**Digital servo for model cars, 40 kg cm**

**Who needs it and why**
- Drivers of large, heavy model cars need a steering servo that turns big tyres on rough ground and fits the standard mounting.
- It sells at the top of the range, with horns, leads and mounting hardware in the box.

**Performance**
- Stall torque 40 kg cm (3.92 N m) at 8.4 V: a link pull of 20 kg at 20 mm, in bursts of half a second.
- Holds 1.3 N m for long periods.
- No-load speed 0.124 s per 60° at 8.4 V.
- Travel 180° in all.
- Lost motion at the output at most 1°.

**Must fit**
- Mounting plate: cut-out 44 x 21 mm, with screw holes on 48 x 10 mm centred on it. The car's vibration must be kept from the servo.
- Output axis on the long centre line, 10 mm from the middle of the hole pattern.
- Existing horns: 25-tooth spline of 5.9 mm, M3 screw.
- Receivers: universal three-way servo plug, 2.54 mm pitch; 5.0 to 8.4 V, peaks up to 7 A.
- Link points between 8 and 18 mm from the axis.

**Limits**
- Height at most 50 mm without a horn.
- Mass at most 105 g, kit included.

**Environment**
- Rain, puddle spray, mud and dust. No diving.
- Short and long lead runs; a damaged lead must be changeable without opening the servo.

**Business**
- 2,000 a year.
- Factory cost at most 60 EUR, with tooling paid off in the first year.

## Design

**What 40 kg cm means inside a 20 mm body**

The stall torque is 3.92 N m. At 20 mm radius the link pulls with 196 N, and the shaft's bearings carry that besides the tooth force. The cut-out leaves 21 mm of width, so every wheel must be under about 18 mm. Width therefore governs the gearing, and heat governs the motor.

**1. A brushless motor, standing in the case wall**

At 8.4 V and 6 A stall, the winding has 8.4 / 6 = 1.4 ohm. Holding a third of the torque takes 2 A, or 2² x 1.4 = 5.6 W. A brushed motor makes that heat in its rotor, behind an air gap. A brushless motor makes it in the stator, against the can. I choose a bought 17 x 15 mm motor with Hall sensors, 2,900 rpm/V and 19 mN m at stall. It stands in a 17.04 mm bore of the middle case, which is its heat sink.

**2. Four spur stages on three lines**

The speed asks for about 300:1. Three stages would need 6.7:1 each. At the last stage, with module 0.5 and even a 9-tooth pinion, that is a 60-tooth wheel of 30 mm, too wide. Four stages fit:

| Stage | Teeth | Module | Centres |
|---|---|---|---|
| 1 | 9:51 | 0.3 | 9 mm |
| 2 | 11:49 | 0.3 | 9 mm |
| 3 | 9:36 | 0.4 | 9 mm |
| 4 | 11:33 | 0.5 | 11 mm |

The ratio is 303:1. Laid out in one row, the centres would add up to 38 mm before any wheel radius. So the train folds back: the first and centre gears share one pin, and the hat-shaped gear turns above the motor pinion.

- Speed: 2,900 x 8.4 / 303 = 80.4 rpm, or 0.124 s per 60°.
- Torque: 0.019 x 303 x 0.68 = 3.91 N m, with an assumed efficiency of 0.68.
- Torque on the way, at 0.91 per stage: 0.10 N m at the first gear, 0.40 at the hat gear, 1.45 at the centre gear.

**3. Hardened stainless gears**

The last mesh carries 3.92 / 0.00825 = 475 N. I estimate root stresses just under 800 MPa at stall, which rules out brass. The gears are stainless 420, hobbed and hardened. Only the first wheel, lightly loaded, is unhardened 303. Pinions of 9 and 11 teeth would be undercut, so they have a positive profile shift and their wheels an equal negative one; the centres stay the same.

Each compound gear is a pinion pressed into a wheel. The pinion's own teeth, turned down, key into a broached hole, so the joint doesn't rely on friction alone.

**4. Holding the shafts**

- **Output:** two open 686 ball bearings, 6 x 13 x 3.5 mm, static rating 440 N. At stall, with the link at 20 mm and level with the shaft's end, tooth and link loads can add up to 380 + 170 = 550 N on the lower and 130 + 370 = 500 N on the upper. A 6 x 10 x 3 bearing has half the rating. The lower one sits in a recess of the output gear, which saves height.
- **Centre pin:** a bought 2 mm hardened dowel. A 2.5 mm pin would leave the first pinion about 0.2 mm of rim instead of 0.45.
- **Hat gear:** its pinion is solid, with 2 mm ground journals in bronze inserts.

**5. Reading the angle without contact**

A potentiometer wears at the position where a car steers most. I use a magnet on the output shaft over a 12-bit angle chip, with steps of 360 / 4096 = 0.09°. A brass carrier takes the magnet down through the lower bearing's hollow post. Two dowels centre the sensor board. The controller sets the travel at 90° each way; there is no mechanical stop.

**6. A case in three milled sections**

The case must conduct heat and hold bearings. In 6061-T6 it weighs about 31 g; in steel it would be about 90 g and use up nearly the whole mass limit. Die casting suits the shape, but three dies at an assumed 15,000 EUR each add 45,000 / 2,000 = 22.5 EUR to every servo in the first year. Milling needs no dies, so I choose it for the 60 EUR aim; quotes must still show that it adds less than those 22.5 EUR. The sections are anodised black.

The middle case carries the gear deck, the bearing post and a slotted tower that reaches over the motor pinion. The top cover carries the tabs and the upper bearing.

**7. Keeping spray out**

A 0.5 mm O-ring lies in each case joint, squeezed by a fifth in a 0.4 mm rebate. A ring of 0.8 mm cord seals the shaft above its bearing, and a small ring lies under each outside case screw.

The lead plugs into a nylon shroud in the end wall, so it changes without opening the case. The shroud is sealed in with peelable silicone, and a silicone wafer seals its pins.

**8. Boards and current**

The main board lies under the motor. A soft 2.2 mm pad bears on the parts under the board: it leads the bridge's heat into the bottom cover and presses the board onto its seat. The sensor board plugs into it, and the motor's terminals are soldered straight in. No wire crosses the moving joint.

After one second of stall the current folds back to 2 A. An open bridge leaves a heavy car without steering, so neither heat nor a fast reversal opens it. The controller keeps the current at 6.5 A at most. From 85 °C beside the motor it lowers that limit evenly, to 1 A at 90 °C and above, which still steers with a sixth of the torque. If the pulses stop, it holds the last angle. Only a short circuit opens the bridge, at over 12 A: the motor itself can't draw more than 2 x 8.4 / 1.4 = 12 A, even in a reversal.

**9. Horns and mounting**

A car steers with one link, and a broken arm lets it run wild. In glass-filled nylon, full stall torque through a hole at 16.5 mm would give 2.64 N m where the arm leaves the round plate at the hub. With a section 8.7 x 1.8 mm that is 116 MPa, about the breaking stress of this nylon when damp. So the two-arm horn is milled from 6061-T6, which yields at about 275 MPa, and its spline is broached. Milling costs more a piece, but needs no mould. The link holes are tapped M3, at 8, 13 and 18 mm.

A ball joint standing above the arm twists it too, most in the nearest hole, where the link pulls 3.92 / 0.008 = 490 N. With the ball 5 mm above, an arm 1.8 mm thick would reach about 560 MPa, twice the yield. So the arms are 4 mm thick: 490 N at 7 mm from the arm's middle is 3.43 N m, which puts 88 MPa of shear on a section 9.5 x 4 mm. With the bending that makes about 155 MPa in all.

The kit's other horn is a disc of the nylon, with holes at 19.8 mm. Rubber grommets with brass eyelets isolate the tabs.

**How each piece is made**

- Case sections and two-arm horn: milled from bar, anodised; the horn's spline is broached down to a groove.
- Gears: turned and hobbed with three standard modules; sockets broached. The output spline is milled groove by groove, which avoids a special hob.
- Inserts and magnet carrier: turned bronze and brass.
- Disc horn, shroud and grommets: moulded, with draft on the disc's hub and the shroud.
- Pad, wafer and label: die-cut, the label after printing.
- Boards: FR4, etched and reflowed.
- Motor, bearings, dowels, magnet, pin headers, screws, O-rings, eyelets, leads and their tie: bought.

**Order of assembly**

1. Press two inserts and the sensor board's dowels into the middle case.
2. Bond the motor pinion, insert the motor from below and screw it to the deck.
3. Fit the sensor board, then the main board; solder the motor. Seal in the shroud and close the bottom.
4. Slide the first gear in sideways under the tower's head, lower it, and press the centre pin through it.
5. Press the lower bearing onto its post. Add the hat, output and centre gears, greased.
6. Fit the top cover with its bearing, inserts and seals; tighten six screws.

For service, the top cover gives access to the upper gears. The first gear comes out only after the lower bearing and the pressed pin are pulled. With the upper gears and the bottom cover off, the shroud drawn out and the motor screws undone, motor and main board unplug from the sensor board together.

**Check against the brief**

- Stall torque: 3.91 N m calculated for a cold winding, with no margin. At 80 °C copper has 1.24 times the resistance, which leaves about 3.2 N m: missed. A motor of lower resistance is needed, within the 7 A, and to be tested; the 12 A threshold that opens the bridge must rise to suit it. The one-second limit covers the bursts.
- Holding 1.3 N m: to be tested; I expect the case near 80 °C. Bare metal that hot burns at a touch, so the label is printed with the hot-surface sign, ISO 7010 W017, 8 mm high. Sweeping steadily under that load will bring in the thermal limit, which lowers the torque. Even at rest the warm winding makes 6.9 W, not 5.6, and from about 89.1 °C the limit allows less than the 2 A needed; the new motor must cure that too.
- Speed: 0.124 s calculated at 8.4 V without drag, so gears, grease and seal will make it miss. The new motor must also turn faster; to be tested. At 6 V it falls to about 0.174 s.
- Travel: met, 180°.
- Lost motion: estimated 0.6°; to be tested.
- Plate: met. The body is 20 mm wide, and the socket collar reaches 21.5 mm from the middle, where the cut-out allows 22.
- Hole pattern (48 x 10 mm), output axis (10 mm from its middle), spline (25 teeth, 5.9 mm), M3 thread and plug (2.54 mm pitch): met.
- Vibration isolation: grommets supplied; to be tested.
- Supply: to be tested. Stall takes 6 A; a fast reversal could draw 12 A, but the controller's limit of 6.5 A and 0.03 A for the electronics make 6.53 A, below the 7 A. The plug is rated 3 A and carries 6 A only for that second.
- Link points: the metal horn has them, at 8, 13 and 18 mm. A single link square to the arm at full stall torque puts about 155 of the 275 MPa on it. The tapped holes' notch, fatigue and a slanting link must still be worked out, and may ask for a thicker arm. The bearings are overloaded with a link at 8 mm, and still to be tested there. The disc adds 19.8 mm; how its nylon bears the twist of a ball joint is still to be tested.
- Height: met, 44.6 of 50 mm, over the bottom screw heads.
- Mass: the budget is 85 g with kit, but the pieces add up to about 94 g. That is over my budget and under the limit; to be weighed.
- Spray and dust: to be tested.
- Leads: met, with a short and a long one, changed from outside.
- Cost and volume: not costed; quotes for 2,000 a year must be added up against the 60 EUR before release. The three moulds must be paid off in the first year too. Milling without dies, standard hobs and bought pins serve the aim.

Weak spots that stay open:

- The bearings' static safety at stall, with the link at 20 mm, is 0.8 below and 0.9 above. A single link closer in pulls harder and lowers it, as does one beyond the shaft's end. In the metal horn's hole at 8 mm it pulls 490 N, which leaves 0.5 below and 0.4 above, or 0.4 and 0.3 with the ball 5 mm above the arm. That predicts dented races: both bearings must be larger, with more room for them in the boss and the output gear, or the buyer, whose answer isn't in yet, must allow less torque there. The bearings must be tested there.
- The centre pin reaches an estimated 860 MPa at stall. Its fatigue must be worked out; a thicker pin needs a larger first pinion.
- The flanks of the last two stages are over their endurance limit at 1.3 N m, so gear life under high load is limited. They need wider faces or harder steel, unless the buyer, still to be asked, wants only a short life.

The label's print, the surface-mounted parts on the boards and the controller's program have no shape in the model that follows. The pad ends 0.55 mm below the bare board, so the parts there must be tall enough to squeeze it. All must be in before any servo is sold, since people could be hurt without them.

design.py (build123d, millimetres) builds the pieces and their assembly, and ends with product, the parts list, where each made piece names the folder of its shop programs. Its other words: bodies: what moves as one, the first standing still; joins: how the copies of a body hold; joints: a tree, each at 0 in the pose drawn; couples: gears, screws, belts and cables; cables: drawn only; order: each copy with the way it comes from, and how far; show: about six seconds of the product at work; beside: lies by the product; yearly: how many are made in a year; spec: the ratings, loads, sizes and flows of such a product; drives: what moves each axis; tools: tool points with their payload. Part 1 of 2:

FILE: design.py
"""Standard-size brushless digital RC servo, 40 kg cm, with its leads, horns and mounting kit."""
import math

from build123d import *


# The servo's own frame: x along the case toward the socket, y across, z from the bottom to the spline.
# Case
CASE_L, CASE_W, CASE_CORNER = 40, 20, 1.5
LOWER_SEAM, UPPER_SEAM = 2.6, 23.3
SHOULDER_Z, TOP_Z, BOSS_Z, SPLINE_Z, HEIGHT = 37.5, 38, 39.8, 40.3, 44.3
OUTPUT_X = 10
CENTRE_X, MOTOR_X = -1, -10  # the centre pin's axis and the motor's
# Tabs for the standard servo pattern of 48 x 10
TAB_SPAN, TAB_W, TAB_Z, TAB_T, TAB_R, TAB_ROOT_R = 53.5, 19, 28.3, 2.4, 2, 1
TAB_EDGE, TAB_EDGE_FROM = 0.3, 22.3  # the chamfer round each tab stops short of the end wall
MOUNT_X, MOUNT_Y, MOUNT_D, MOUNT_MOUTH = 48, 10, 4.8, 3.2
# Facets, boss and screw notches of the top cover
CROWN_REAR, CROWN_FRONT, CROWN_DIAGONAL, CROWN_REAR_Y, CROWN_FRONT_Y = -17.8, 18.4, 20.4, 7.8, 9.5
BEVEL = 30  # slope of the top's edge and of the boss's cone
BOSS_D, BOSS_STEP, CONE_D = 14.2, 0.7, 12
LINE_Y, LINE_DEEP, LINE_R, LINE_FROM, LINE_TO, NICK_FROM, NICK_TO = 1.35, 0.15, 0.5, -16.2, 2.6, 17, 17.5
NOTCH_Z, NOTCH_X, NOTCH_Y, NOTCH_R, NOTCH_DIAGONAL = 33.2, 15.5, 5.6, 2.2, 23.2
SIDE_NOTCH_Z, SIDE_NOTCH_W, SIDE_LAND = 36.6, 3.3, 5  # on the land round a side screw the facet runs up to the top
FOOT_NOTCH_Z, FOOT_NOTCH_X, FOOT_NOTCH_Y, FOOT_NOTCH_R = 1, 16, 6, 1.9
LABEL_FROM, LABEL_TO, LABEL_W, LABEL_CUT, LABEL_HOLLOW, LABEL_T = -12.2, 1.5, 11.2, 1.3, 0.7, 0.1
# Cooling grooves of the middle case
GROOVES, GROOVE_Z, GROOVE_PITCH, GROOVE_L, GROOVE_R, GROOVE_DEEP = 5, 8.2, 2.55, 29, 0.75, 0.35
SLIT_W, SLIT_DEEP, SLIT_X, SLIT_Y = 1.3, 0.5, 15.2, 6.4
# Case screws: low heads with a hexagon socket, as (thread, pitch, head, head height, key, clearance hole)
M2, M16 = (2, 0.4, 3.5, 1.3, 1.3, 2.2), (1.6, 0.35, 3, 1, 1.3, 1.8)
SCREW_X, SCREW_Y, SIDE_SCREW_X = 17.9, 7.9, 3.3
TOP_SCREW_L, SIDE_SCREW_L, BOTTOM_SCREW_L, MOTOR_SCREW_L, SENSOR_SCREW_L = 14, 16, 6, 5, 4
CORNER_TAP, CORNER_DRILL = 5.1, 6.2  # depths of the tapped holes
RING_POCKET = {M2: (3.1, 0.43), M16: (2.6, 0.3)}  # for the sealing ring under each head
# Case joints: an eight-sided spigot with an O-ring round its root
SPIGOT_L, SPIGOT_W, SPIGOT_DIAGONAL, SPIGOT_R, SPIGOT_PLAY, RIM = 38.1, 18.1, 22.8, 3, 0.04, 0.85
SEAL_CORD, REBATE_W, REBATE_DEEP = 0.5, 0.63, 0.4
LEAD_IN = 0.2
# Levels inside the case. The main board lies against its seat in the middle case; the cover's lip stays clear of it.
FLOOR_Z, LIP_Z, BOARD_Z, BOARD_T, RELIEF_Z = 0.8, 3.4, 3.55, 1, 5.3
LEDGE_Z, UNDER_DECK_Z, MOTOR_FACE_Z, DECK_Z, RIM_NOTCH_Z, RIM_Z = 19.4, 21.4, 20, 23, 23.8, 25.1
RECESS_Z, GEAR_ROOM_Z, CEILING_Z, ROOF_Z = 25.5, 32.45, 34.2, 36.6
BAY_INSET, BAY_R, MOTOR_WALL, SENSOR_BAY_X, SENSOR_BAY_W = 0.45, 2.2, 1, 1.6, 9
ROOM_INSET, ROOM_R, SCREW_BOSS_D, WHEEL_ROOM_D, HAT_ROOM_D, BEARING_WAY_D = 0.2, 2.1, 2.7, 15.3, 13, 13.6
ROOF_TO, ROOF_R, INSERT_BOSS_D = 1.7, 1.6, 5.6  # the roof is hollowed round the bosses of the pin inserts
FIRST_ROOM_L, RIM_NOTCH_W, TOWER_D, TOWER_Z, PINION_ROOM_D, PINION_ROOM_Z = 15.9, 3, 6.4, 28.85, 4, 26.35
FIRST_LIFT = 1.95  # the first gear comes in so far above its place, over the rim and under the tower's head
# Gear train, 20 degree involute, as (module, teeth, profile shift, outside diameter): 303 to 1 in all
MOTOR_PINION, FIRST_WHEEL = (0.3, 9, 0.5, 3.54), (0.3, 51, -0.5, 15.6)
FIRST_PINION, HAT_WHEEL = (0.3, 11, 0.65, 4.2), (0.3, 49, -0.65, 14.9)
HAT_PINION, CENTRE_WHEEL = (0.4, 9, 0.5, 4.7), (0.4, 36, -0.5, 14.8)
CENTRE_PINION, OUTPUT_WHEEL = (0.5, 11, 0.4, 6.9), (0.5, 33, -0.4, 17.1)
# Root stress at stall is under 800 MPa in every gear, and a third of that at rated torque.
PRESSURE_ANGLE, GEAR_BORE, STUB_PRESS = 20, 2.02, 0.02
BACKLASH = {0.3: 0.02, 0.4: 0.01, 0.5: 0.01}  # off each tooth, by module; with the bores' play, 0.6 degrees at the output
ROOT_GAP, ROOT_FILLET = 0.03, 0.13  # between a pinion's roots and the wheel that is pressed on it
STUB_LEAD, STUB_TAPER, SOCKET_MOUTH = 0.3, 0.3, 0.2  # a stub's lead-in, long and off its diameter, and the wheel's countersink over the stub
MOTOR_PINION_Z, MOTOR_PINION_L = 22.7, 2.2
FIRST_Z, FIRST_T, FIRST_PINION_L, FIRST_STUB_D = 23.3, 1, 3, 3.6
FIRST_BORE = 2.04  # the pressed wheel closes this thin pinion's bore by 0.01
HAT_Z, HAT_T, HAT_D, HAT_BORE, HAT_PINION_Z, HAT_ROOF, HAT_STUB_D = 24.55, 1.5, 8.6, 6.9, 29.15, 2, 3.5
CENTRE_Z, CENTRE_T, CENTRE_STUB_D, GEAR_TOP_Z = 26.35, 2.5, 5.8, 33.9
OUTPUT_T, SKIRT_D, SHAFT_SHOULDER_Z = 4.8, 14.6, 34.1  # 0.1 of end float under the upper bearing
# Output: the 25-tooth servo spline of 5.9 mm, with an M3 thread
SPLINE_TEETH, SPLINE_D, SPLINE_ROOT, SPLINE_ANGLE, SPLINE_CHAMFER = 25, 5.9, 5.3, 90, 0.3
NECK_D = 5.1
SHOULDER_R = 0.5  # against cracks in hardening
HORN_THREAD, HORN_PITCH, HORN_TAP, HORN_DRILL, HORN_SCREW_L = 3, 0.5, 6, 7.5, 6
# Two open 686 ball bearings, 6 x 13 x 3.5, the largest that the boss takes, with a static rating of 440 N. At stall the teeth put 380 N on the lower
# and 130 N on the upper, the link 170 N and 370 N; where both pull the same way, the static safety is 0.8 and 0.9, and at rated torque over 2.4.
BEARING_BORE, BEARING_D, BEARING_W, INNER_RING_D, OUTER_RING_BORE = 6, 13, 3.5, 8, 11
LOWER_BEARING_Z, SHOULDER_D, RING_RELIEF = 24.55, 6.8, 0.2
BEARING_SEAT, POST_D = BEARING_D - 0.01, BEARING_BORE + 0.005  # the rings that stand still are pressed, into the cover and onto the post
GEAR_SEAT, JOURNAL_D = BEARING_D + 0.01, BEARING_BORE - 0.01  # the output gear's ground seats slide onto the other two
SHAFT_CORD, GLAND_D, GLAND_Z, SHAFT_HOLE_D = 0.8, 7.3, 38.95, 6.2
# The centre pin is an ISO 8734 dowel, 2 m6, pressed down to the seat's floor in the deck insert's 2 H7; an insert's bore closes by 0.01 in its seat.
# Held so, the pin bears 860 MPa at stall and 290 at rated torque.
PIN_D, CENTRE_PIN_L, HAT_JOURNAL_L = 2, 16, 2.5  # the hat pinion is cut on its own shaft
INSERT_SEAT, INSERT_PRESS, INSERT_L, INSERT_BORE, INSERT_FLANGE_D, INSERT_FLANGE_T = 3.5, 0.03, 2.5, 2.02, 4.4, 0.25
TRAVEL = 90  # each way, set by the controller; with a magnetic sensor the output needs no stop
# Motor
MOTOR_D, MOTOR_L, MOTOR_PLAY, MOTOR_SHAFT, MOTOR_SCREW_Y, MOTOR_TAP = 17, 15, 0.04, 1.5, 5.6, 3.2
PEG, PEG_D, PEG_H, PEG_HOLE = (MOTOR_X - MOTOR_SCREW_Y, 0), 1.2, 1, 1.25  # clocks the motor, and so its terminals
SHAFT_FLAT, SHAFT_PLAY = 0.55, 0.03  # the flat's distance from the axis, and room for retaining compound
ROTOR_D, ROTOR_L, AIR_GAP, END_SHIELD = 8, 10.5, 0.3, 2.2
PHASE_PINS, PHASE_PIN_D, PHASE_HOLE = [(-7, y) for y in (-5, 0, 5)], 0.8, 1.1
HALL_PINS, HALL_PIN_D, HALL_HOLE = [(-15.5, 1.5 * k) for k in range(-2, 3)], 0.5, 0.8
TAIL, PIN_POINT = 0.7, 0.15  # of every pin beyond its board, and the chamfer that leads it in
# Angle sensor
MAGNET_D, MAGNET_T, MAGNET_Z, CARRIER_D, CARRIER_WAY_D, CARRIER_SEAT, CARRIER_SEAT_L, GLUE_GAP = 3, 2, 21.7, 4.1, 4.5, 3, 2.3, 0.05
SENSOR_FROM, SENSOR_TO, SENSOR_W, SENSOR_R, SENSOR_SCREW_Y = 1.5, 14.5, 16.6, 2, 6.1
DOWEL_X, DOWEL_Y, DOWEL_D, DOWEL_L, DOWEL_OUT, DOWEL_HOLE = 6.2, 6.3, 2, 5, 1.6, 2.05  # two dowels centre the chip under the magnet
DOWEL_SEAT = DOWEL_D - 0.02  # the press alone keeps the m6 dowels in the deck
STACK_X, STACK_PITCH, STACK_PIN, STACK_HOLE, STACK_BAR = 3.5, 1.27, 0.4, 0.65, 2
STRIP_W, STRIP_H, STRIP_DEEP, STRIP_FUNNEL, STACK_ENTERS = 2.1, 4.3, 4, 0.3, 3  # the stacker plugs in, with 1 mm to spare each way
BOARD_INSET = 0.15
PAD_L, PAD_W, PAD_CORNER, PAD_T = 30, 14.6, 2.6, 2.2  # a soft gap pad: it cools the bridge and presses the board onto its seat
# Socket for the universal three-way servo plug, 2.54 mm pitch
PITCH, SOCKET_Z, COLLAR_W, COLLAR_H, COLLAR_T, COLLAR_R = 2.54, 8.4, 11.6, 5.8, 1.5, 1.2
SHROUD_W, SHROUD_H, SHROUD_L, SHROUD_R, SHROUD_FLOOR, PLUG_PLAY, PLUG_LEAD_IN = 10, 4.6, 7.8, 1.1, 0.8, 0.15, 0.4
WAFER_T, WAFER_OVER, WAFER_HOLE = 0.8, 0.3, 0.5  # the seal on the socket's floor, squeezed a fifth between pins and wall
HEADER_X, HEADER_TIP_X, HEADER_PIN, HEADER_HOLE, SHROUD_HOLE = 10.6, 18.4, 0.64, 1, 1.3
# Leads
PLUG_L, PLUG_W, PLUG_H, PLUG_KEY, GRIP_L, GRIP_W = 13.2, 7.6, 2.7, 0.7, 3.7, 8.4
WINDOW_X, CONTACT_W, LATCH_L, LATCH_SLIT, CONTACT_FROM, CONTACT_L = 6, 1.6, 3.6, 0.3, 0.8, 9
SLEEVE = [(7.9, 8.2, 4), (13.4, 9.6, 4), (19.5, 6.6, 2.6)]  # from the plug's tip, width, height
WIRE_D, BAND_X, BAND_L, BAND_W, BAND_H, BAND_T = 1.4, 22, 2.4, 6.2, 7.2, 0.5
BAND_END, BAND_END_W = (20, 5.6), 1  # the tie's loose end, from the middle of the band
# Horns. Each arm of the metal one bears the full stall torque from a single link, in any of its M3 holes.
ARM_T, ARM_TIP_R, ARM_ROOT_R, ARM_EDGE, HOLE_FIRST, HOLE_PITCH, LINK_THREAD = 4, 3.5, 5.2, 0.4, 8, 5, 3
BROACH_GROOVE_D, BROACH_GROOVE_W = 6.3, 0.5  # at the floor of the metal horn's spline, where the broach ends
HUB_D, HUB_H, HUB_DEEP, HUB_BLEND, HORN_HOLE_D, DRAFT = 9.4, 5.6, 3.5, 0.8, 3.4, 1
HORN_GRIP, HORN_RELIEF, HORN_MOUTH = 0.005, 0.05, 0.35  # radial: nylon is a thumb's push fit on the spline's flanks, clear of its tips and roots; metal has no grip
PIN_MARK_D, PIN_MARKS_R, MARK_DEEP = 4, 17.7, 0.1  # the ejectors' marks
HEAD_SEAT_D, HEAD_SEAT_DEEP = 6, 0.7
LONG_SPAN, TWO_ARM_DISC, CROSS_FILLET = 43, 13.9, 1
DISC_D, DISC_T, DISC_HOLES_R, HOLE_D, RIBS, RIB_TO, RIB_T, RIB_H = 45, 1.8, 19.8, 1.8, 8, 12, 1, 2.8
# Mounting kit: screwed down onto its eyelet, a grommet's cheeks are squeezed a seventh
GROMMET_X, GROMMET_Y, GROMMET_H, GROMMET_R, GROMMET_BIG_R, GROMMET_HOLE = (-3.9, 4.6), (-4, 2.75), 5.2, 0.8, 2, 2.9
GROMMET_EDGE = 0.3
EYELET_D, EYELET_WALL, EYELET_H, EYELET_RIM, EYELET_FLARE = 3.4, 0.2, 5, 6.1, 0.9
MOUNT_SCREW_D, MOUNT_SCREW_L, MOUNT_POINT, MOUNT_PLAIN, MOUNT_PITCH = 2.2, 15, 1.8, 4, 1
MOUNT_WASHER_D, MOUNT_WASHER_T, MOUNT_HEAD_D, MOUNT_HEAD_H = 5.8, 0.5, 4.2, 2.1

UP = (Align.CENTER, Align.CENTER, Align.MIN)
DOWN = (Align.CENTER, Align.CENTER, Align.MAX)
CORNERS = [(sx * SCREW_X, sy * SCREW_Y) for sx, sy in ((1, 1), (-1, 1), (-1, -1), (1, -1))]
SIDES = [(SIDE_SCREW_X, s * SCREW_Y) for s in (1, -1)]
MOTOR_SCREWS = [(MOTOR_X, s * MOTOR_SCREW_Y) for s in (1, -1)]
SENSOR_SCREWS = [(OUTPUT_X, s * SENSOR_SCREW_Y) for s in (1, -1)]
DOWELS = [(DOWEL_X, s * DOWEL_Y) for s in (1, -1)]
INSERTS = [(CENTRE_X, 0), (MOTOR_X, 0)]
HEADER_PINS = [(HEADER_X, k * PITCH) for k in (-1, 0, 1)]
STACK_PINS = [(STACK_X, (k - 1.5) * STACK_PITCH) for k in range(4)]
GROOVE_LEVELS = [GROOVE_Z + k * GROOVE_PITCH for k in range(GROOVES)]
BOARD_TOP, SENSOR_Z, TAB_TOP = BOARD_Z + BOARD_T, LEDGE_Z - BOARD_T, TAB_Z + TAB_T
BEARING_ROOF, HAT_PINION_L = LOWER_BEARING_Z + BEARING_W, GEAR_TOP_Z - HAT_PINION_Z
SLOPE = math.tan(math.radians(BEVEL))


def level(z):
    return Plane.XY.offset(z)


def polar(r, angle):
    return r * math.cos(angle), r * math.sin(angle)


def rod(d, z0, z1, places=((0, 0),), mode=Mode.ADD):
    """Upright cylinders from z0 to z1 in the part that is being built."""
    with Locations(*[(x, y, z0) for x, y in places]):
        Cylinder(d / 2, z1 - z0, align=UP, mode=mode)


def bore(d, z0, z1, places=((0, 0),)):
    rod(d, z0, z1, places, Mode.SUBTRACT)


def countersink(d, z, way, places=((0, 0),), size=LEAD_IN):
    """A 45 degree lead-in at the mouth of a hole; way is +1 where the mouth looks up."""
    with Locations(*[Location((x, y, z), (0 if way < 0 else 180, 0, 0)) for x, y in places]):
        Cone(d / 2 + size, d / 2, size, align=UP, mode=Mode.SUBTRACT)


def tapped_hole(screw, z, way, tap, drill, places):
    """A blind tapped hole whose mouth at z looks along way."""
    core = screw[0] - screw[1]
    with Locations(*[Location((x, y, z), (0 if way < 0 else 180, 0, 0)) for x, y in places]):
        Cylinder(screw[0] / 2, tap, align=UP, mode=Mode.SUBTRACT)
        Cylinder(core / 2, drill, align=UP, mode=Mode.SUBTRACT)


def turned(profile):
    """Revolves (diameter, z) corners about z in the part that is being built."""
    with BuildSketch(Plane.XZ) as half:
        Polygon(*[(d / 2, z) for d, z in profile], align=None)
    revolve(half.sketch, axis=Axis.Z)


def corners_near(sketch, places, within):
    return [v for v in sketch.vertices() if any(math.dist((v.X, v.Y), p) < within for p in places)]


# Outlines
def octagon(length, width, diagonal):
    x, y = length / 2, width / 2
    side = [(x, x - diagonal), (x, diagonal - x), (diagonal - y, y), (y - diagonal, y)]
    return side + [(-u, -v) for u, v in side]


def case_outline():
    with BuildSketch() as s:
        Rectangle(CASE_L, CASE_W)
        chamfer(s.vertices(), CASE_CORNER)
    return s.sketch


def spigot_outline(grow=0.0):
    with BuildSketch() as s:
        Polygon(*octagon(SPIGOT_L + 2 * grow, SPIGOT_W + 2 * grow, SPIGOT_DIAGONAL + grow * math.sqrt(2)), align=None)
        fillet(s.vertices(), SPIGOT_R + grow)
    return s.sketch


def mounting_holes():
    with BuildSketch() as s:
        with GridLocations(MOUNT_X, MOUNT_Y, 2, 2):
            Circle(MOUNT_D / 2)
        with GridLocations(TAB_SPAN, MOUNT_Y, 2, 2):
            Rectangle(TAB_SPAN - MOUNT_X, MOUNT_MOUTH)
    return s.sketch


def tab_outline():
    with BuildSketch() as s:
        RectangleRounded(TAB_SPAN, TAB_W, TAB_R)
    return s.sketch


def crown_corners(grow=0.0):
    """The top cover's facets at the shoulder, moved outward by grow."""
    rear = (CROWN_REAR_Y - CROWN_DIAGONAL, CROWN_REAR_Y)
    taper = (CROWN_FRONT_Y - rear[1]) / (CROWN_FRONT - rear[0])
    side = rear[1] - taper * rear[0] + grow * math.hypot(1, taper)
    diagonal, x0, x1 = CROWN_DIAGONAL + grow * math.sqrt(2), CROWN_REAR - grow, CROWN_FRONT + grow
    knee = (side - diagonal) / (1 - taper)
    half = [(x1, side + taper * x1), (knee, diagonal + knee), (x0, diagonal + x0)]
    return half + [(x, -y) for x, y in reversed(half)]


def notch_outline(x, y, r, signs):
    """Screw notches that are open at the corners of the case."""
    with BuildSketch() as s:
        with Locations(*[(sx * (x + CASE_W / 2), sy * (y + CASE_W / 2)) for sx, sy in signs]):
            RectangleRounded(CASE_W, CASE_W, r)
    return s.sketch


def top_notches():
    with BuildSketch() as s:
        add(notch_outline(NOTCH_X, NOTCH_Y, NOTCH_R, ((1, 1), (1, -1))))
        Polygon((-NOTCH_DIAGONAL, 0), (CASE_W - NOTCH_DIAGONAL, CASE_W), (-CASE_L, CASE_W), (-CASE_L, -CASE_W), (CASE_W - NOTCH_DIAGONAL, -CASE_W), align=None)
    return s.sketch


def foot_notches():
    return notch_outline(FOOT_NOTCH_X, FOOT_NOTCH_Y, FOOT_NOTCH_R, ((1, 1), (-1, 1), (-1, -1), (1, -1)))


def gear_room():
    with BuildSketch() as s:
        add(spigot_outline(-ROOM_INSET))
        with Locations(*SIDES):
            Circle(SCREW_BOSS_D / 2, mode=Mode.SUBTRACT)
        fillet([v for v in corners_near(s, SIDES, SCREW_BOSS_D) if abs(v.Y) > SCREW_Y + 0.1], ROOM_R)
    return s.sketch


def wheel_room():
    with BuildSketch() as s:
        for x, d in ((CENTRE_X, WHEEL_ROOM_D), (MOTOR_X, HAT_ROOM_D), (OUTPUT_X, BEARING_WAY_D)):
            with Locations((x, 0)):
                Circle(d / 2)
    return s.sketch


def roof_pocket():
    with BuildSketch() as s:
        with Locations(((MOTOR_X + CENTRE_X) / 2, 0)):
            SlotCenterToCenter(CENTRE_X - MOTOR_X, HAT_ROOM_D)
        with Locations((ROOF_TO, 0)):
            Rectangle(CASE_W, CASE_W, align=(Align.MIN, Align.CENTER), mode=Mode.SUBTRACT)
        with Locations(*INSERTS):
            Circle(INSERT_BOSS_D / 2, mode=Mode.SUBTRACT)
        with Locations((CENTRE_X, 0)):
            Rectangle(INSERT_BOSS_D, INSERT_BOSS_D, align=(Align.MIN, Align.CENTER), mode=Mode.SUBTRACT)
        fillet(s.vertices().group_by(Axis.X)[-1], ROOF_R)
    return s.sketch


def deck_pocket():
    with BuildSketch() as s:
        add(spigot_outline(-RIM))
        with Locations((SIDE_SCREW_X, 0)):
            Rectangle(RIM_NOTCH_W, CASE_W + RIM_NOTCH_W)
    return s.sketch


def post_shoulder():
    """Under the lower bearing, with a flat where the first wheel passes."""
    with BuildSketch() as s:
        with Locations((OUTPUT_X, 0)):
            Circle(SHOULDER_D / 2)
        with Locations((CENTRE_X, 0)):
            Rectangle(FIRST_ROOM_L, CASE_W, mode=Mode.SUBTRACT)
    return s.sketch


def board_bay():
    with BuildSketch() as s:
        add(spigot_outline(-BAY_INSET))
        with Locations((MOTOR_X, 0)):
            Circle(MOTOR_D / 2 + MOTOR_WALL, mode=Mode.SUBTRACT)
            Rectangle(CASE_L, CASE_L, align=(Align.MAX, Align.CENTER), mode=Mode.SUBTRACT)
        fillet(s.vertices().group_by(Axis.X)[0], BAY_R)
    return s.sketch


def sensor_bay():
    to = SPIGOT_L / 2 - BAY_INSET - MOTOR_WALL
    with BuildSketch() as s:
        with Locations(((SENSOR_BAY_X + to) / 2, 0)):
            RectangleRounded(to - SENSOR_BAY_X, SENSOR_BAY_W, BAY_R)
    return s.sketch


def slit_corners():
    """The floor of a corner slit, from the long side round to the end wall."""
    x, y, cut = CASE_L / 2, CASE_W / 2, CASE_CORNER + SLIT_DEEP * math.tan(math.pi / 8)
    return [(SLIT_X, y), (x - cut, y - SLIT_DEEP), (x - SLIT_DEEP, y - cut), (x, SLIT_Y)]


def label_corners():
    y = LABEL_W / 2
    half = [(LABEL_TO, y - LABEL_CUT), (LABEL_TO - LABEL_CUT, y), (LABEL_FROM + LABEL_CUT, y), (LABEL_FROM, y - 2 * LABEL_CUT)]
    return half + [(u, -v) for u, v in reversed(half)]


def pad_corners():
    return octagon(PAD_L, PAD_W, (PAD_L + PAD_W) / 2 - PAD_CORNER)


def flank(gear, tip=None):
    """(radius, half angle of the tooth) along an involute flank, from the root or base circle to the tip."""
    module, teeth, shift, outside = gear
    a = math.radians(PRESSURE_ANGLE)
    base, root = module * teeth / 2 * math.cos(a), module * (teeth / 2 - 1.25 + shift)
    half = (math.pi / 2 + 2 * shift * math.tan(a) - BACKLASH[module] / module) / teeth + math.tan(a) - a
    t0, t1 = (math.sqrt((r / base) ** 2 - 1) for r in (max(base, root), (tip or outside) / 2))
    rolls = [t0 + (t1 - t0) * k for k in (0, 0.4, 0.62, 0.82, 1)]
    return root, [(base * math.hypot(1, t), half - t + math.atan(t)) for t in rolls]


def gear_outline(gear):
    """All teeth of a gear, one of them on +x."""
    root, side = flank(gear)
    step, foot = 2 * math.pi / gear[1], side[0][1]
    rising, falling = ([polar(r, way * a) for r, a in side] for way in (-1, 1))
    with BuildLine(mode=Mode.PRIVATE) as tooth:
        Spline(*rising)
        ThreePointArc(rising[-1], (side[-1][0], 0), falling[-1])
        Spline(*falling)
        if side[0][0] > root + 1e-6:
            Line(polar(root, -foot), rising[0])
            Line(falling[0], polar(root, foot))
        ThreePointArc(polar(root, foot), polar(root, step / 2), polar(root, step - foot))
    with BuildSketch() as s:
        add(Face(Wire([edge.rotate(Axis.Z, math.degrees(k * step)) for k in range(gear[1]) for edge in tooth.edges()])))
    return s.sketch


def stub_socket(pinion, stub):
    """Corners of the broached hole that grips a pinion's turned-down teeth, on their tips and flanks."""
    root, side = flank(pinion, tip=stub - STUB_PRESS)
    step, (top, narrow), wide = 2 * math.pi / pinion[1], side[-1], max(a for _, a in side)
    tooth = [(root + ROOT_GAP, 0.6 * wide + 0.2 * step), (root + ROOT_FILLET, wide), side[2], (top, narrow)]
    tooth = [(r, a - STUB_PRESS / 4 / r) for r, a in tooth if r >= root + ROOT_FILLET or a > wide]
    tooth = [*[(r, -a) for r, a in tooth], (top, 0), *reversed(tooth)]
    return [polar(r, k * step + a) for k in range(pinion[1]) for r, a in tooth]


def shaft_socket():
    with BuildSketch() as s:
        Circle((MOTOR_SHAFT + SHAFT_PLAY) / 2)
        with Locations((SHAFT_FLAT + SHAFT_PLAY / 2, 0)):
            Rectangle(MOTOR_SHAFT, MOTOR_SHAFT, align=(Align.MIN, Align.CENTER), mode=Mode.SUBTRACT)
    return s.sketch


# Case
def make_bottom_cover():
    pocket_d, pocket_deep = RING_POCKET[M2]
    with BuildPart() as cover:
        extrude(case_outline(), LOWER_SEAM)
        extrude(spigot_outline(), LIP_Z)
        chamfer(cover.edges().group_by(Axis.Z)[-1], LEAD_IN)
        extrude(level(FLOOR_Z) * spigot_outline(-RIM), LIP_Z, mode=Mode.SUBTRACT)
        extrude(foot_notches(), FOOT_NOTCH_Z, mode=Mode.SUBTRACT)
        bore(M2[5], 0, LOWER_SEAM, CORNERS)
        bore(pocket_d, FOOT_NOTCH_Z, FOOT_NOTCH_Z + pocket_deep, CORNERS)
    return cover.part


def make_middle_case():
    with BuildPart() as case:
        extrude(level(LOWER_SEAM) * case_outline(), UPPER_SEAM - LOWER_SEAM)
        extrude(level(UPPER_SEAM) * spigot_outline(), RIM_Z - UPPER_SEAM)
        chamfer(case.edges().group_by(Axis.Z)[-1], LEAD_IN)
        # gear deck, with the tower over the motor pinion and the post for the lower bearing
        extrude(level(RIM_NOTCH_Z) * deck_pocket(), RIM_Z - RIM_NOTCH_Z, mode=Mode.SUBTRACT)
        extrude(level(DECK_Z) * spigot_outline(-RIM), RIM_Z - DECK_Z, mode=Mode.SUBTRACT)
        rod(TOWER_D, DECK_Z, TOWER_Z, [(MOTOR_X, 0)])
        with Locations((CENTRE_X, 0, DECK_Z)):
            Box(FIRST_ROOM_L, TOWER_D, PINION_ROOM_Z - DECK_Z, align=UP, mode=Mode.SUBTRACT)
        extrude(level(DECK_Z) * post_shoulder(), LOWER_BEARING_Z - DECK_Z)
        rod(POST_D, LOWER_BEARING_Z, BEARING_ROOF - RING_RELIEF, [(OUTPUT_X, 0)])
        chamfer(case.edges().filter_by_position(Axis.Z, BEARING_ROOF - RING_RELIEF - 0.01, BEARING_ROOF - RING_RELIEF + 0.01).filter_by_position(Axis.X, 0, CASE_L), LEAD_IN)
        # bays from below
        extrude(level(LOWER_SEAM) * spigot_outline(REBATE_W), REBATE_DEEP, mode=Mode.SUBTRACT)
        extrude(spigot_outline(SPIGOT_PLAY), BOARD_TOP, mode=Mode.SUBTRACT)
        extrude(spigot_outline(-BAY_INSET), RELIEF_Z, mode=Mode.SUBTRACT)
        extrude(board_bay(), LEDGE_Z, mode=Mode.SUBTRACT)
        extrude(sensor_bay(), UNDER_DECK_Z, mode=Mode.SUBTRACT)
        bore(MOTOR_D + MOTOR_PLAY, 0, MOTOR_FACE_Z, [(MOTOR_X, 0)])
        # holes through the deck
        bore(PINION_ROOM_D, MOTOR_FACE_Z, PINION_ROOM_Z, [(MOTOR_X, 0)])
        bore(CARRIER_WAY_D, UNDER_DECK_Z, BEARING_ROOF, [(OUTPUT_X, 0)])
        for place, z in zip(INSERTS, (DECK_Z, TOWER_Z)):
            bore(INSERT_SEAT, z - INSERT_L, z, [place])
            countersink(INSERT_SEAT, z, 1, [place])
        bore(PEG_HOLE, MOTOR_FACE_Z, DECK_Z, [PEG])
        bore(DOWEL_SEAT, LEDGE_Z, DECK_Z, DOWELS)
        bore(M16[5], MOTOR_FACE_Z, DECK_Z, MOTOR_SCREWS)
        bore(M16[0], LEDGE_Z, DECK_Z, SENSOR_SCREWS + SIDES)
        bore(M16[5], DECK_Z, RIM_NOTCH_Z, SIDES)
        tapped_hole(M2, LOWER_SEAM, -1, CORNER_TAP, CORNER_DRILL, CORNERS)
        tapped_hole(M2, UPPER_SEAM, 1, CORNER_TAP, CORNER_DRILL, CORNERS)
        # window for the socket
        with BuildSketch(Plane.YZ.offset(CASE_L / 2)):
            with Locations((0, SOCKET_Z)):
                RectangleRounded(SHROUD_W + 2 * GLUE_GAP, SHROUD_H + 2 * GLUE_GAP, SHROUD_R)
        extrude(amount=-SHROUD_L, mode=Mode.SUBTRACT)
        # cooling grooves along the sides, and the slits that take them round the corners
        with BuildPart(mode=Mode.PRIVATE) as groove:
            with BuildSketch():
                SlotCenterToCenter(GROOVE_L, 2 * GROOVE_R)
                split(bisect_by=Plane.XZ)
            revolve(axis=Axis.X)
        with Locations(*[(0, s * (CASE_W / 2 + GROOVE_R - GROOVE_DEEP), z) for s in (1, -1) for z in GROOVE_LEVELS]):
            add(groove.part, mode=Mode.SUBTRACT)
        with BuildSketch(*[level(z - SLIT_W / 2) for z in GROOVE_LEVELS]):
            Polygon(*slit_corners(), (CASE_L, SLIT_Y), (CASE_L, CASE_W), (SLIT_X, CASE_W), align=None)
            mirror(about=Plane.XZ)
            mirror(about=Plane.YZ)
        extrude(amount=SLIT_W, dir=(0, 0, 1), mode=Mode.SUBTRACT)
    return case.part


def make_top_cover():
    with BuildPart() as cover:
        # faceted crown
        for (z0, grow0), (z1, grow1) in (((UPPER_SEAM, SHOULDER_Z - UPPER_SEAM), (SHOULDER_Z, 0)), ((SHOULDER_Z, 0), (TOP_Z, (SHOULDER_Z - TOP_Z) / SLOPE))):
            for z, grow in ((z0, grow0), (z1, grow1)):
                with BuildSketch(level(z)):
                    Polygon(*crown_corners(grow), align=None)
            loft(ruled=True)
        with BuildPart():
            for z, grow in ((SHOULDER_Z, 0), (TOP_Z, SHOULDER_Z - TOP_Z)):
                with BuildSketch(level(z)):
                    Polygon(*crown_corners(grow), align=None)
            loft(ruled=True)
            with Locations((SIDE_SCREW_X, 0, 0)):
                Box(SIDE_LAND, CASE_W, HEIGHT, align=UP, mode=Mode.INTERSECT)
        extrude(level(UPPER_SEAM) * case_outline(), TOP_Z, mode=Mode.INTERSECT)
        extrude(level(UPPER_SEAM) * case_outline(), NOTCH_Z - UPPER_SEAM)
        # boss round the spline
        with Locations((OUTPUT_X, 0, TOP_Z)):
            Cone(BOSS_D / 2, BOSS_D / 2 - BOSS_STEP, BOSS_STEP, align=UP)
        with Locations((OUTPUT_X, 0, TOP_Z + BOSS_STEP)):
            Cone(CONE_D / 2, CONE_D / 2 - (BOSS_Z - TOP_Z - BOSS_STEP) / SLOPE, BOSS_Z - TOP_Z - BOSS_STEP, align=UP)
        # tabs, each with a fillet at its root
        with BuildPart() as tabs:
            extrude(level(TAB_Z) * tab_outline(), TAB_T)
            chamfer(tabs.edges().group_by(Axis.Z)[-1], TAB_EDGE)
            with Locations((0, 0, TAB_Z)):
                Box(2 * TAB_EDGE_FROM, TAB_W, TAB_T, align=UP)
            extrude(level(TAB_Z) * mounting_holes(), TAB_T, mode=Mode.SUBTRACT)
        with BuildPart():
            with Locations((0, 0, TAB_TOP)):
                Box(CASE_L + 2 * TAB_ROOT_R, TAB_W, TAB_ROOT_R, align=UP)
            with Locations(*[(s * (CASE_L / 2 + TAB_ROOT_R), 0, TAB_TOP + TAB_ROOT_R) for s in (1, -1)]):
                Cylinder(TAB_ROOT_R, CASE_W, rotation=(90, 0, 0), mode=Mode.SUBTRACT)
            with BuildSketch(level(TAB_TOP)):
                Polygon(*octagon(CASE_L + 2 * TAB_ROOT_R, CASE_W, (CASE_L + CASE_W) / 2 - CASE_CORNER), align=None)
            extrude(amount=TAB_ROOT_R, mode=Mode.INTERSECT)
        # screw notches and holes
        extrude(level(NOTCH_Z) * top_notches(), HEIGHT, dir=(0, 0, 1), mode=Mode.SUBTRACT)
        with BuildSketch(level(SIDE_NOTCH_Z)):
            with Locations(*[(x, y + math.copysign(SIDE_NOTCH_W, y)) for x, y in SIDES]):
                SlotCenterToCenter(2 * SIDE_NOTCH_W, SIDE_NOTCH_W, rotation=90)
        extrude(amount=HEIGHT, mode=Mode.SUBTRACT)
        for screw, seat, places in ((M2, NOTCH_Z, CORNERS), (M16, SIDE_NOTCH_Z, SIDES)):
            bore(screw[5], UPPER_SEAM, seat, places)
            bore(RING_POCKET[screw][0], seat - RING_POCKET[screw][1], seat, places)
        # two fine lines along the top
        for x0, x1 in ((LINE_FROM, LINE_TO), (NICK_FROM, NICK_TO)):
            with BuildPart(mode=Mode.PRIVATE) as line:
                with BuildSketch():
                    SlotCenterToCenter(x1 - x0, 2 * LINE_R)
                    split(bisect_by=Plane.XZ)
                revolve(axis=Axis.X)
            with Locations(*[((x0 + x1) / 2, s * LINE_Y, TOP_Z + LINE_R - LINE_DEEP) for s in (1, -1)]):
                add(line.part, mode=Mode.SUBTRACT)
        # inside: the joint, the gear room and the seats
        extrude(level(UPPER_SEAM) * spigot_outline(REBATE_W), REBATE_DEEP, mode=Mode.SUBTRACT)
        for outline, z in ((spigot_outline(SPIGOT_PLAY), RECESS_Z), (gear_room(), GEAR_ROOM_Z), (wheel_room(), CEILING_Z), (roof_pocket(), ROOF_Z)):
            extrude(outline, z, dir=(0, 0, 1), mode=Mode.SUBTRACT)
        for d, z in ((BEARING_SEAT, CEILING_Z + BEARING_W), (OUTER_RING_BORE, CEILING_Z + BEARING_W + RING_RELIEF), (GLAND_D, GLAND_Z), (SHAFT_HOLE_D, BOSS_Z)):
            bore(d, CEILING_Z, z, [(OUTPUT_X, 0)])
        countersink(BEARING_SEAT, CEILING_Z, -1, [(OUTPUT_X, 0)], 0.15)
        bore(INSERT_SEAT, CEILING_Z, CEILING_Z + INSERT_L, INSERTS)
        countersink(INSERT_SEAT, CEILING_Z, -1, INSERTS)
    return cover.part


def make_label():
    corners = label_corners()
    with BuildPart() as label:
        with BuildSketch():
            with BuildLine():
                Polyline(*corners)
                ThreePointArc(corners[-1], (LABEL_TO - LABEL_HOLLOW, 0), corners[0])
            make_face()
        extrude(amount=LABEL_T, dir=(0, 0, 1))
    return label.part


# Gears
def pinion_profile(gear, length, stub_d, stub_l, stub_on_top=False):
    """(diameter, z) of a pinion's blank from the end where it is turned down for its wheel, with the lead-in there."""
    corners = [(stub_d - STUB_TAPER, 0), (stub_d, STUB_LEAD), (stub_d, stub_l), (gear[3], stub_l), (gear[3], length)]
    return [(d, length - z if stub_on_top else z) for d, z in corners]


def pinion_teeth(gear, length, *stub):
    blank = pinion_profile(gear, length, *stub)[:-1]
    with BuildPart() as pinion:
        extrude(gear_outline(gear), length, dir=(0, 0, 1))
        with BuildSketch(Plane.XZ):
            Polygon(*[(d / 2, z) for d, z in blank[:-1]], (gear[3], blank[-1][1]), (gear[3], blank[0][1]), align=None)
        revolve(axis=Axis.Z, mode=Mode.SUBTRACT)
    return pinion.part


def bored_pinion(gear, hole, length, *stub):
    with BuildPart() as pinion:
        add(pinion_teeth(gear, length, *stub))
        bore(hole, 0, length)
        countersink(hole, 0, -1, size=0.1)
        countersink(hole, length, 1, size=0.1)
    return pinion.part


def socket_mouth(pinion, stub_d, z):
    """Leads a stub into the broached hole of the wheel that is being built."""
    root = flank(pinion)[0]
    countersink(2 * root, z, 1, size=(stub_d + SOCKET_MOUTH) / 2 - root)


def flat_wheel(gear, thick, pinion, stub_d):
    with BuildPart() as wheel:
        extrude(gear_outline(gear), thick, dir=(0, 0, 1))
        with BuildSketch():
            Polygon(*stub_socket(pinion, stub_d), align=None)
        extrude(amount=thick, mode=Mode.SUBTRACT)
        socket_mouth(pinion, stub_d, thick)
    return wheel.part


def make_motor_pinion():
    with BuildPart() as pinion:
        extrude(gear_outline(MOTOR_PINION), MOTOR_PINION_L, dir=(0, 0, 1))
        extrude(shaft_socket(), MOTOR_PINION_L, dir=(0, 0, 1), mode=Mode.SUBTRACT)
    return pinion.part


def make_first_pinion():
    return bored_pinion(FIRST_PINION, FIRST_BORE, FIRST_PINION_L, FIRST_STUB_D, FIRST_T)


def make_first_wheel():
    return flat_wheel(FIRST_WHEEL, FIRST_T, FIRST_PINION, FIRST_STUB_D)


def make_hat_pinion():
    """Solid, with a journal at each end that runs in a bronze insert."""
    with BuildPart() as pinion:
        rod(PIN_D, -HAT_JOURNAL_L, HAT_PINION_L + HAT_JOURNAL_L)
        chamfer(pinion.edges().filter_by(GeomType.CIRCLE), LEAD_IN)
        add(pinion_teeth(HAT_PINION, HAT_PINION_L, HAT_STUB_D, HAT_ROOF))
    return pinion.part


def make_hat_wheel():
    room = HAT_PINION_Z - HAT_Z
    with BuildPart() as hat:
        extrude(gear_outline(HAT_WHEEL), HAT_T, dir=(0, 0, 1))
        rod(HAT_D, 0, room + HAT_ROOF)
        chamfer(hat.edges().group_by(Axis.Z)[-1], LEAD_IN)
        bore(HAT_BORE, 0, room)
        with BuildSketch(level(room)):
            Polygon(*stub_socket(HAT_PINION, HAT_STUB_D), align=None)
        extrude(amount=HAT_ROOF, mode=Mode.SUBTRACT)
        socket_mouth(HAT_PINION, HAT_STUB_D, room + HAT_ROOF)
    return hat.part


def make_centre_pinion():
    return bored_pinion(CENTRE_PINION, GEAR_BORE, GEAR_TOP_Z - CENTRE_Z, CENTRE_STUB_D, CENTRE_T, True)


def make_centre_wheel():
    return flat_wheel(CENTRE_WHEEL, CENTRE_T, CENTRE_PINION, CENTRE_STUB_D)


def output_levels():
    """Above the skirt's foot: the bearing's roof, the wheel's two faces, the shoulder, the neck, the spline and the tip."""
    return [z - LOWER_BEARING_Z for z in (BEARING_ROOF, CENTRE_Z, CENTRE_Z + OUTPUT_T, SHAFT_SHOULDER_Z, BOSS_Z, SPLINE_Z, HEIGHT)]


def make_output_gear():
    roof, under, over, shoulder, neck, spline, tip = output_levels()
    with BuildPart() as gear:
        with BuildSketch(level(spline)):
            Circle(SPLINE_D / 2)
            with PolarLocations(SPLINE_ROOT / 2, SPLINE_TEETH):
                Polygon((0, 0), polar(0.5, -math.radians(SPLINE_ANGLE / 2)), polar(0.5, math.radians(SPLINE_ANGLE / 2)), align=None, mode=Mode.SUBTRACT)
        extrude(amount=tip - spline)
        with BuildSketch(Plane.XZ):
            Polygon((SPLINE_D / 2 - SPLINE_CHAMFER, tip), (SPLINE_D, tip), (SPLINE_D, tip - SPLINE_CHAMFER - SPLINE_D / 2), align=None)
        revolve(axis=Axis.Z, mode=Mode.SUBTRACT)
        turned([(0, over), (SHOULDER_D, over), (SHOULDER_D, shoulder), (JOURNAL_D, shoulder), (JOURNAL_D, neck - LEAD_IN), (JOURNAL_D - 2 * LEAD_IN, neck), (NECK_D, neck), (NECK_D, spline), (0, spline)])
        extrude(level(under) * gear_outline(OUTPUT_WHEEL), OUTPUT_T, dir=(0, 0, 1))
        rod(SKIRT_D, 0, under)
        fillet(gear.edges().filter_by(GeomType.CIRCLE).filter_by(lambda edge: abs(2 * edge.radius - SHOULDER_D) < 0.01).sort_by(Axis.Z)[0], SHOULDER_R)
        bore(GEAR_SEAT, 0, roof)
        countersink(GEAR_SEAT, 0, -1)
        bore(OUTER_RING_BORE, 0, roof + RING_RELIEF)
        bore(CARRIER_SEAT, 0, roof + RING_RELIEF + CARRIER_SEAT_L + RING_RELIEF)
        tapped_hole((HORN_THREAD, HORN_PITCH), tip, 1, HORN_TAP, HORN_DRILL, [(0, 0)])
        countersink(HORN_THREAD, tip, 1)
    return gear.part


def insert_profile():
    d = INSERT_SEAT + INSERT_PRESS
    return [(d - 2 * LEAD_IN, -INSERT_L + 0.1), (d, -INSERT_L + 0.1 + LEAD_IN), (d, 0), (INSERT_FLANGE_D, 0), (INSERT_FLANGE_D, INSERT_FLANGE_T)]


def flanged_insert(hole):
    with BuildPart() as insert:
        outside = insert_profile()
        turned([(hole, outside[0][1]), *outside, (hole, INSERT_FLANGE_T)])
        countersink(hole, INSERT_FLANGE_T, 1, size=0.1)
    return insert.part


def make_pin_insert():
    return flanged_insert(INSERT_BORE)


def make_deck_insert():
    return flanged_insert(PIN_D)


def carrier_profile():
    body, stem = BEARING_ROOF + RING_RELIEF - MAGNET_Z, CARRIER_SEAT - GLUE_GAP
    return [(CARRIER_D, 0), (CARRIER_D, body), (stem, body), (stem, body + CARRIER_SEAT_L - LEAD_IN), (stem - 2 * LEAD_IN, body + CARRIER_SEAT_L)]


def make_magnet_carrier():
    with BuildPart() as carrier:
        outside = carrier_profile()
        turned([(0, 0), *outside, (0, outside[-1][1])])
        bore(MAGNET_D + GLUE_GAP, 0, MAGNET_T)
    return carrier.part


# Electrics
def make_main_board():
    with BuildPart() as board:
        extrude(spigot_outline(-BOARD_INSET), BOARD_T)
        for d, places in ((PHASE_HOLE, PHASE_PINS), (HALL_HOLE, HALL_PINS), (STACK_HOLE, STACK_PINS), (HEADER_HOLE, HEADER_PINS)):
            bore(d, 0, BOARD_T, places)
    return board.part


def sensor_outline():
    with BuildSketch() as s:
        with Locations(((SENSOR_FROM + SENSOR_TO) / 2, 0)):
            RectangleRounded(SENSOR_TO - SENSOR_FROM, SENSOR_W, SENSOR_R)
    return s.sketch


def make_sensor_board():
    with BuildPart() as board:
        extrude(sensor_outline(), BOARD_T)
        bore(M16[5], 0, BOARD_T, SENSOR_SCREWS)
        bore(DOWEL_HOLE, 0, BOARD_T, DOWELS)
        bore(STACK_HOLE, 0, BOARD_T, STACK_PINS)
    return board.part


def make_insulating_pad():
    with BuildPart() as pad:
        with BuildSketch():
            Polygon(*pad_corners(), align=None)
        extrude(amount=PAD_T)
    return pad.part


def plug_section(grow=0.0):
    """Across a universal servo plug; the two chamfers below key it."""
    with BuildSketch() as s:
        Rectangle(PLUG_W + 2 * grow, PLUG_H + 2 * grow)
        chamfer(s.vertices().group_by(Axis.Y)[0], PLUG_KEY)
    return s.sketch


def make_socket_shroud():
    """Along z, with the back of the collar at z = 0."""
    with BuildPart() as shroud:
        with BuildSketch():
            RectangleRounded(SHROUD_W, SHROUD_H, SHROUD_R)
        extrude(amount=-SHROUD_L, taper=DRAFT / 2)
        with BuildSketch():
            RectangleRounded(COLLAR_W, COLLAR_H, COLLAR_R)
        extrude(amount=COLLAR_T, taper=DRAFT)
        fillet(shroud.edges().group_by(Axis.Z)[-1], 0.3)
        extrude(level(COLLAR_T) * plug_section(PLUG_PLAY), SHROUD_FLOOR - SHROUD_L - COLLAR_T, taper=DRAFT / 2, mode=Mode.SUBTRACT)
        chamfer(shroud.faces().sort_by(Axis.Z)[-1].inner_wires()[0].edges(), PLUG_LEAD_IN)
        ways = [(y, 0) for _, y in HEADER_PINS]
        bore(SHROUD_HOLE, -SHROUD_L, 0, ways)
        countersink(SHROUD_HOLE, -SHROUD_L, -1, ways)
    return shroud.part


def make_socket_seal():
    with BuildPart() as wafer:
        extrude(plug_section(WAFER_OVER), WAFER_T)
        bore(WAFER_HOLE, 0, WAFER_T, [(y, 0) for _, y in HEADER_PINS])
    return wafer.part


# Horns, lying hub up
def arm_outline(span, root_r, arms):
    reach = span / 2 - ARM_TIP_R
    lean = math.acos((root_r - ARM_TIP_R) / reach)
    (x0, y0), (x1, y1) = polar(root_r, lean), polar(ARM_TIP_R, lean)
    with BuildSketch(mode=Mode.PRIVATE) as arm:
        with BuildLine():
            Polyline((reach + x1, y1), (x0, y0), (0, 0), (x0, -y0), (reach + x1, -y1))
            ThreePointArc((reach + x1, -y1), (span / 2, 0), (reach + x1, y1))
        make_face()
    with BuildSketch() as s:
        Circle(root_r - 0.1)
        with PolarLocations(0, arms):
            add(arm.sketch)
    return s.sketch


def link_holes(arms, numbers):
    return [polar(HOLE_FIRST + k * HOLE_PITCH, 2 * math.pi * n / arms) for n in range(arms) for k in numbers]


def spline_socket(grip):
    """Corners of the hole for the 25-tooth servo spline."""
    point, half = SPLINE_ROOT / 2 - grip, math.radians(SPLINE_ANGLE / 2)
    side = [(r, half - math.asin(point / r * math.sin(half))) for r in (SPLINE_ROOT / 2 + HORN_RELIEF, SPLINE_D / 2 + HORN_RELIEF)]
    tooth = [(r, -a) for r, a in reversed(side)] + side
    return [polar(r, 2 * math.pi * k / SPLINE_TEETH + a) for k in range(SPLINE_TEETH) for r, a in tooth]


def horn(plate, thick, hole_d, holes, milled=False, pin_marks=(), ribs=0):
    """A plate with link holes, and the hub that takes the spline. A moulded hub has draft, a milled one a groove where the broach ends."""
    with BuildPart() as part:
        extrude(plate, thick, dir=(0, 0, 1))
        fillet(part.edges().group_by(Axis.Z)[-1], ARM_EDGE)
        if milled:
            rod(HUB_D, 0, HUB_H)
        else:
            Cone(HUB_D / 2 + HUB_H * math.tan(math.radians(DRAFT)), HUB_D / 2, HUB_H, align=UP)
        fillet(part.edges().group_by(Axis.Z)[-1], ARM_EDGE)
        fillet(part.faces().filter_by(Plane.XY).sort_by(Axis.Z)[-2].inner_wires()[0].edges(), HUB_BLEND)
        if ribs:
            with BuildPart(mode=Mode.PRIVATE) as rib:
                with BuildSketch(Plane.XZ):
                    Polygon((HUB_D / 2 - 0.5, thick), (RIB_TO, thick), (HUB_D / 2 - 0.5, thick + RIB_H), align=None)
                extrude(amount=RIB_T / 2, both=True)
            with PolarLocations(0, ribs):
                add(rib.part)
        with BuildSketch(level(HUB_H)):
            Polygon(*spline_socket(0 if milled else HORN_GRIP), align=None)
        extrude(amount=-HUB_DEEP, mode=Mode.SUBTRACT)
        if milled:
            bore(BROACH_GROOVE_D, HUB_H - HUB_DEEP, HUB_H - HUB_DEEP + BROACH_GROOVE_W)
        countersink(SPLINE_ROOT, HUB_H, 1, size=HORN_MOUTH + HORN_RELIEF)
        bore(HORN_HOLE_D, 0, HUB_H)
        bore(HEAD_SEAT_D, 0, HEAD_SEAT_DEEP)
        for d, deep, places in ((hole_d, thick, holes), (PIN_MARK_D, MARK_DEEP, pin_marks)):
            if places:
                bore(d, thick - deep, thick, places)
    return part.part


def make_two_arm_horn():
    with BuildSketch() as plate:
        add(arm_outline(LONG_SPAN, ARM_ROOT_R, 2))
        Circle(TWO_ARM_DISC / 2)
        fillet(corners_near(plate, [(0, 0)], HOLE_FIRST + 1), CROSS_FILLET)
    return horn(plate.sketch, ARM_T, LINK_THREAD, link_holes(2, range(3)), milled=True)


def make_disc_horn():
    with BuildSketch() as plate:
        Circle(DISC_D / 2)
    step = 2 * math.pi / RIBS
    return horn(plate.sketch, DISC_T, HOLE_D, [polar(DISC_HOLES_R, k * step) for k in range(RIBS)], pin_marks=[polar(PIN_MARKS_R, (k + 0.5) * step) for k in range(RIBS)], ribs=RIBS)


def make_grommet():
    """Two cheeks, and the neck that fills a tab's open hole."""
    (x0, x1), (y0, y1) = GROMMET_X, GROMMET_Y
    with BuildPart() as grommet:
        with BuildSketch(level(-GROMMET_H / 2), level(TAB_T / 2)) as cheek:
            Polygon((x0, y0), (x1, y0), (x1, y1), (x0, y1), align=None)
            fillet(corners_near(cheek, [(x0, y0), (x1, y0), (x0, y1)], 0.1), GROMMET_R)
            fillet(corners_near(cheek, [(x1, y1)], 0.1), GROMMET_BIG_R)
        extrude(amount=(GROMMET_H - TAB_T) / 2)
        fillet([edge for k in (0, -1) for edge in grommet.edges().group_by(Axis.Z)[k]], GROMMET_EDGE)
        with BuildSketch():
            Circle(MOUNT_D / 2)
            Rectangle(MOUNT_MOUTH, y1, align=(Align.CENTER, Align.MIN))
        extrude(amount=TAB_T / 2, both=True)
        bore(GROMMET_HOLE, -GROMMET_H, GROMMET_H)
    return grommet.part


# Bought parts
def case_screw(screw, length):
    d, pitch, head, high, key, _ = screw
    with BuildPart() as part:
        rod(head, 0, high)
        fillet(part.edges().group_by(Axis.Z)[-1], high * 0.6)
        rod(d, -length, 0)
        chamfer(part.edges().group_by(Axis.Z)[0], pitch / 2)
        with BuildSketch(level(high)):
            RegularPolygon(key / 2, 6, major_radius=False)
        extrude(amount=-high * 0.7, mode=Mode.SUBTRACT)
    return part.part


def make_top_screw():
    return case_screw(M2, TOP_SCREW_L)


def make_side_screw():
    return case_screw(M16, SIDE_SCREW_L)


def make_bottom_screw():
    return case_screw(M2, BOTTOM_SCREW_L)


def make_motor_screw():
    return case_screw(M16, MOTOR_SCREW_L)


def make_sensor_screw():
    return case_screw(M16, SENSOR_SCREW_L)


def make_horn_screw():
    """ISO 4762 M3 x 6."""
    with BuildPart() as part:
        rod(5.5, 0, HORN_THREAD)
        chamfer(part.edges().group_by(Axis.Z)[-1], 0.3)
        rod(HORN_THREAD, -HORN_SCREW_L, 0)
        chamfer(part.edges().group_by(Axis.Z)[0], 0.35)
        with BuildSketch(level(HORN_THREAD)):
            RegularPolygon(1.25, 6, major_radius=False)
        extrude(amount=-1.65, mode=Mode.SUBTRACT)
    return part.part


def make_mounting_screw():
    """Washer-head tapping screw with a cross recess."""
    # Its thread is drawn as rings
    core, crests = MOUNT_SCREW_D - 0.5, round((MOUNT_SCREW_L - MOUNT_POINT - MOUNT_PLAIN) / MOUNT_PITCH)
    thread = [p for k in range(crests) for z in [MOUNT_POINT - MOUNT_SCREW_L + k * MOUNT_PITCH] for p in ((MOUNT_SCREW_D, z), (core, z + 0.3 * MOUNT_PITCH), (core, z + 0.7 * MOUNT_PITCH))]
    with BuildPart() as part:
        rod(MOUNT_HEAD_D, 0, MOUNT_HEAD_H)
        fillet(part.edges().group_by(Axis.Z)[-1], 1.1)
        rod(MOUNT_WASHER_D, 0, MOUNT_WASHER_T)
        turned([(0, -MOUNT_SCREW_L), (0.2, -MOUNT_SCREW_L), *thread, (MOUNT_SCREW_D, -MOUNT_PLAIN), (MOUNT_SCREW_D, 0), (0, 0)])
        with BuildSketch(Plane.XZ, Plane.YZ):
            Polygon((-1.3, MOUNT_HEAD_H), (-0.3, MOUNT_WASHER_T), (0.3, MOUNT_WASHER_T), (1.3, MOUNT_HEAD_H), align=None)
        extrude(amount=0.3, both=True, mode=Mode.SUBTRACT)
    return part.part


def make_eyelet():
    r, rim, t = EYELET_D / 2, EYELET_RIM / 2, EYELET_WALL
    with BuildPart() as eyelet:
        with BuildSketch(Plane.XZ) as half:
            Polygon((r - t, 0), (rim, 0), (rim, 2 * t), (rim - t, 2 * t), (rim - 2 * t, t), (r, t), (r, EYELET_H), (r - t, EYELET_H), align=None)
            fillet(corners_near(half, [(r, t)], 0.01), EYELET_FLARE - t)
            fillet(corners_near(half, [(r - t, 0)], 0.01), EYELET_FLARE)
        revolve(axis=Axis.Z)
    return eyelet.part


def dowel(d, length):
    with BuildPart() as pin:
        rod(d, 0, length)
        chamfer(pin.edges().filter_by(GeomType.CIRCLE), LEAD_IN)
    return pin.part


def make_centre_pin():
    return dowel(PIN_D, CENTRE_PIN_L)


def make_sensor_dowel():
    return dowel(DOWEL_D, DOWEL_L)


def make_magnet():
    with BuildPart() as magnet:
        rod(MAGNET_D, 0, MAGNET_T)
    return magnet.part


def make_bearing_inner_ring():
    with BuildPart() as ring:
        rod(INNER_RING_D, 0, BEARING_W)
        bore(BEARING_BORE, 0, BEARING_W)
    return ring.part


def make_bearing_outer_ring():
    """With its balls and cage."""
    with BuildPart() as ring:
        rod(BEARING_D, 0, BEARING_W)
        bore(INNER_RING_D + 0.04, 0, BEARING_W)
        bore(OUTER_RING_BORE, 0, RING_RELIEF)
        bore(OUTER_RING_BORE, BEARING_W - RING_RELIEF, BEARING_W)
    return ring.part


def o_ring(inside, cord):
    with BuildPart() as ring:
        Torus((inside + cord) / 2, cord / 2)
    return ring.part


def make_shaft_seal():
    return o_ring(BEARING_BORE, SHAFT_CORD)


def make_corner_screw_seal():
    return o_ring(M2[0], 0.5)


def make_side_screw_seal():
    return o_ring(M16[0], 0.4)


def make_case_seal():
    """An O-ring as it lies round a spigot."""
    way = spigot_outline(SEAL_CORD / 2 + 0.02).face().outer_wire()
    with BuildPart() as seal:
        with BuildSketch(Plane(way @ 0, z_dir=way % 0)):
            Circle(SEAL_CORD / 2)
        sweep(path=way)
    return seal.part


def make_motor():
    """Can, stator and terminals, with the front face at z = 0."""
    with BuildPart() as motor:
        rod(MOTOR_D, -MOTOR_L, 0)
        chamfer(motor.edges().filter_by(GeomType.CIRCLE), 0.3)
        bore(ROTOR_D + 2 * AIR_GAP, -END_SHIELD - ROTOR_L - 2 * AIR_GAP, -END_SHIELD)
        bore(MOTOR_SHAFT + 0.04, -MOTOR_L, 0)
        bore(M16[0], -MOTOR_TAP, 0, [(x - MOTOR_X, y) for x, y in MOTOR_SCREWS])
        for d, pins in ((PHASE_PIN_D, PHASE_PINS), (HALL_PIN_D, HALL_PINS)):
            rod(d, BOARD_Z - TAIL - MOTOR_FACE_Z, -MOTOR_L, [(x - MOTOR_X, y) for x, y in pins])
        rod(PEG_D, 0, PEG_H, [(PEG[0] - MOTOR_X, PEG[1])])
        chamfer([edge for k in (0, -1) for edge in motor.edges().group_by(Axis.Z)[k]], PIN_POINT)
    return motor.part
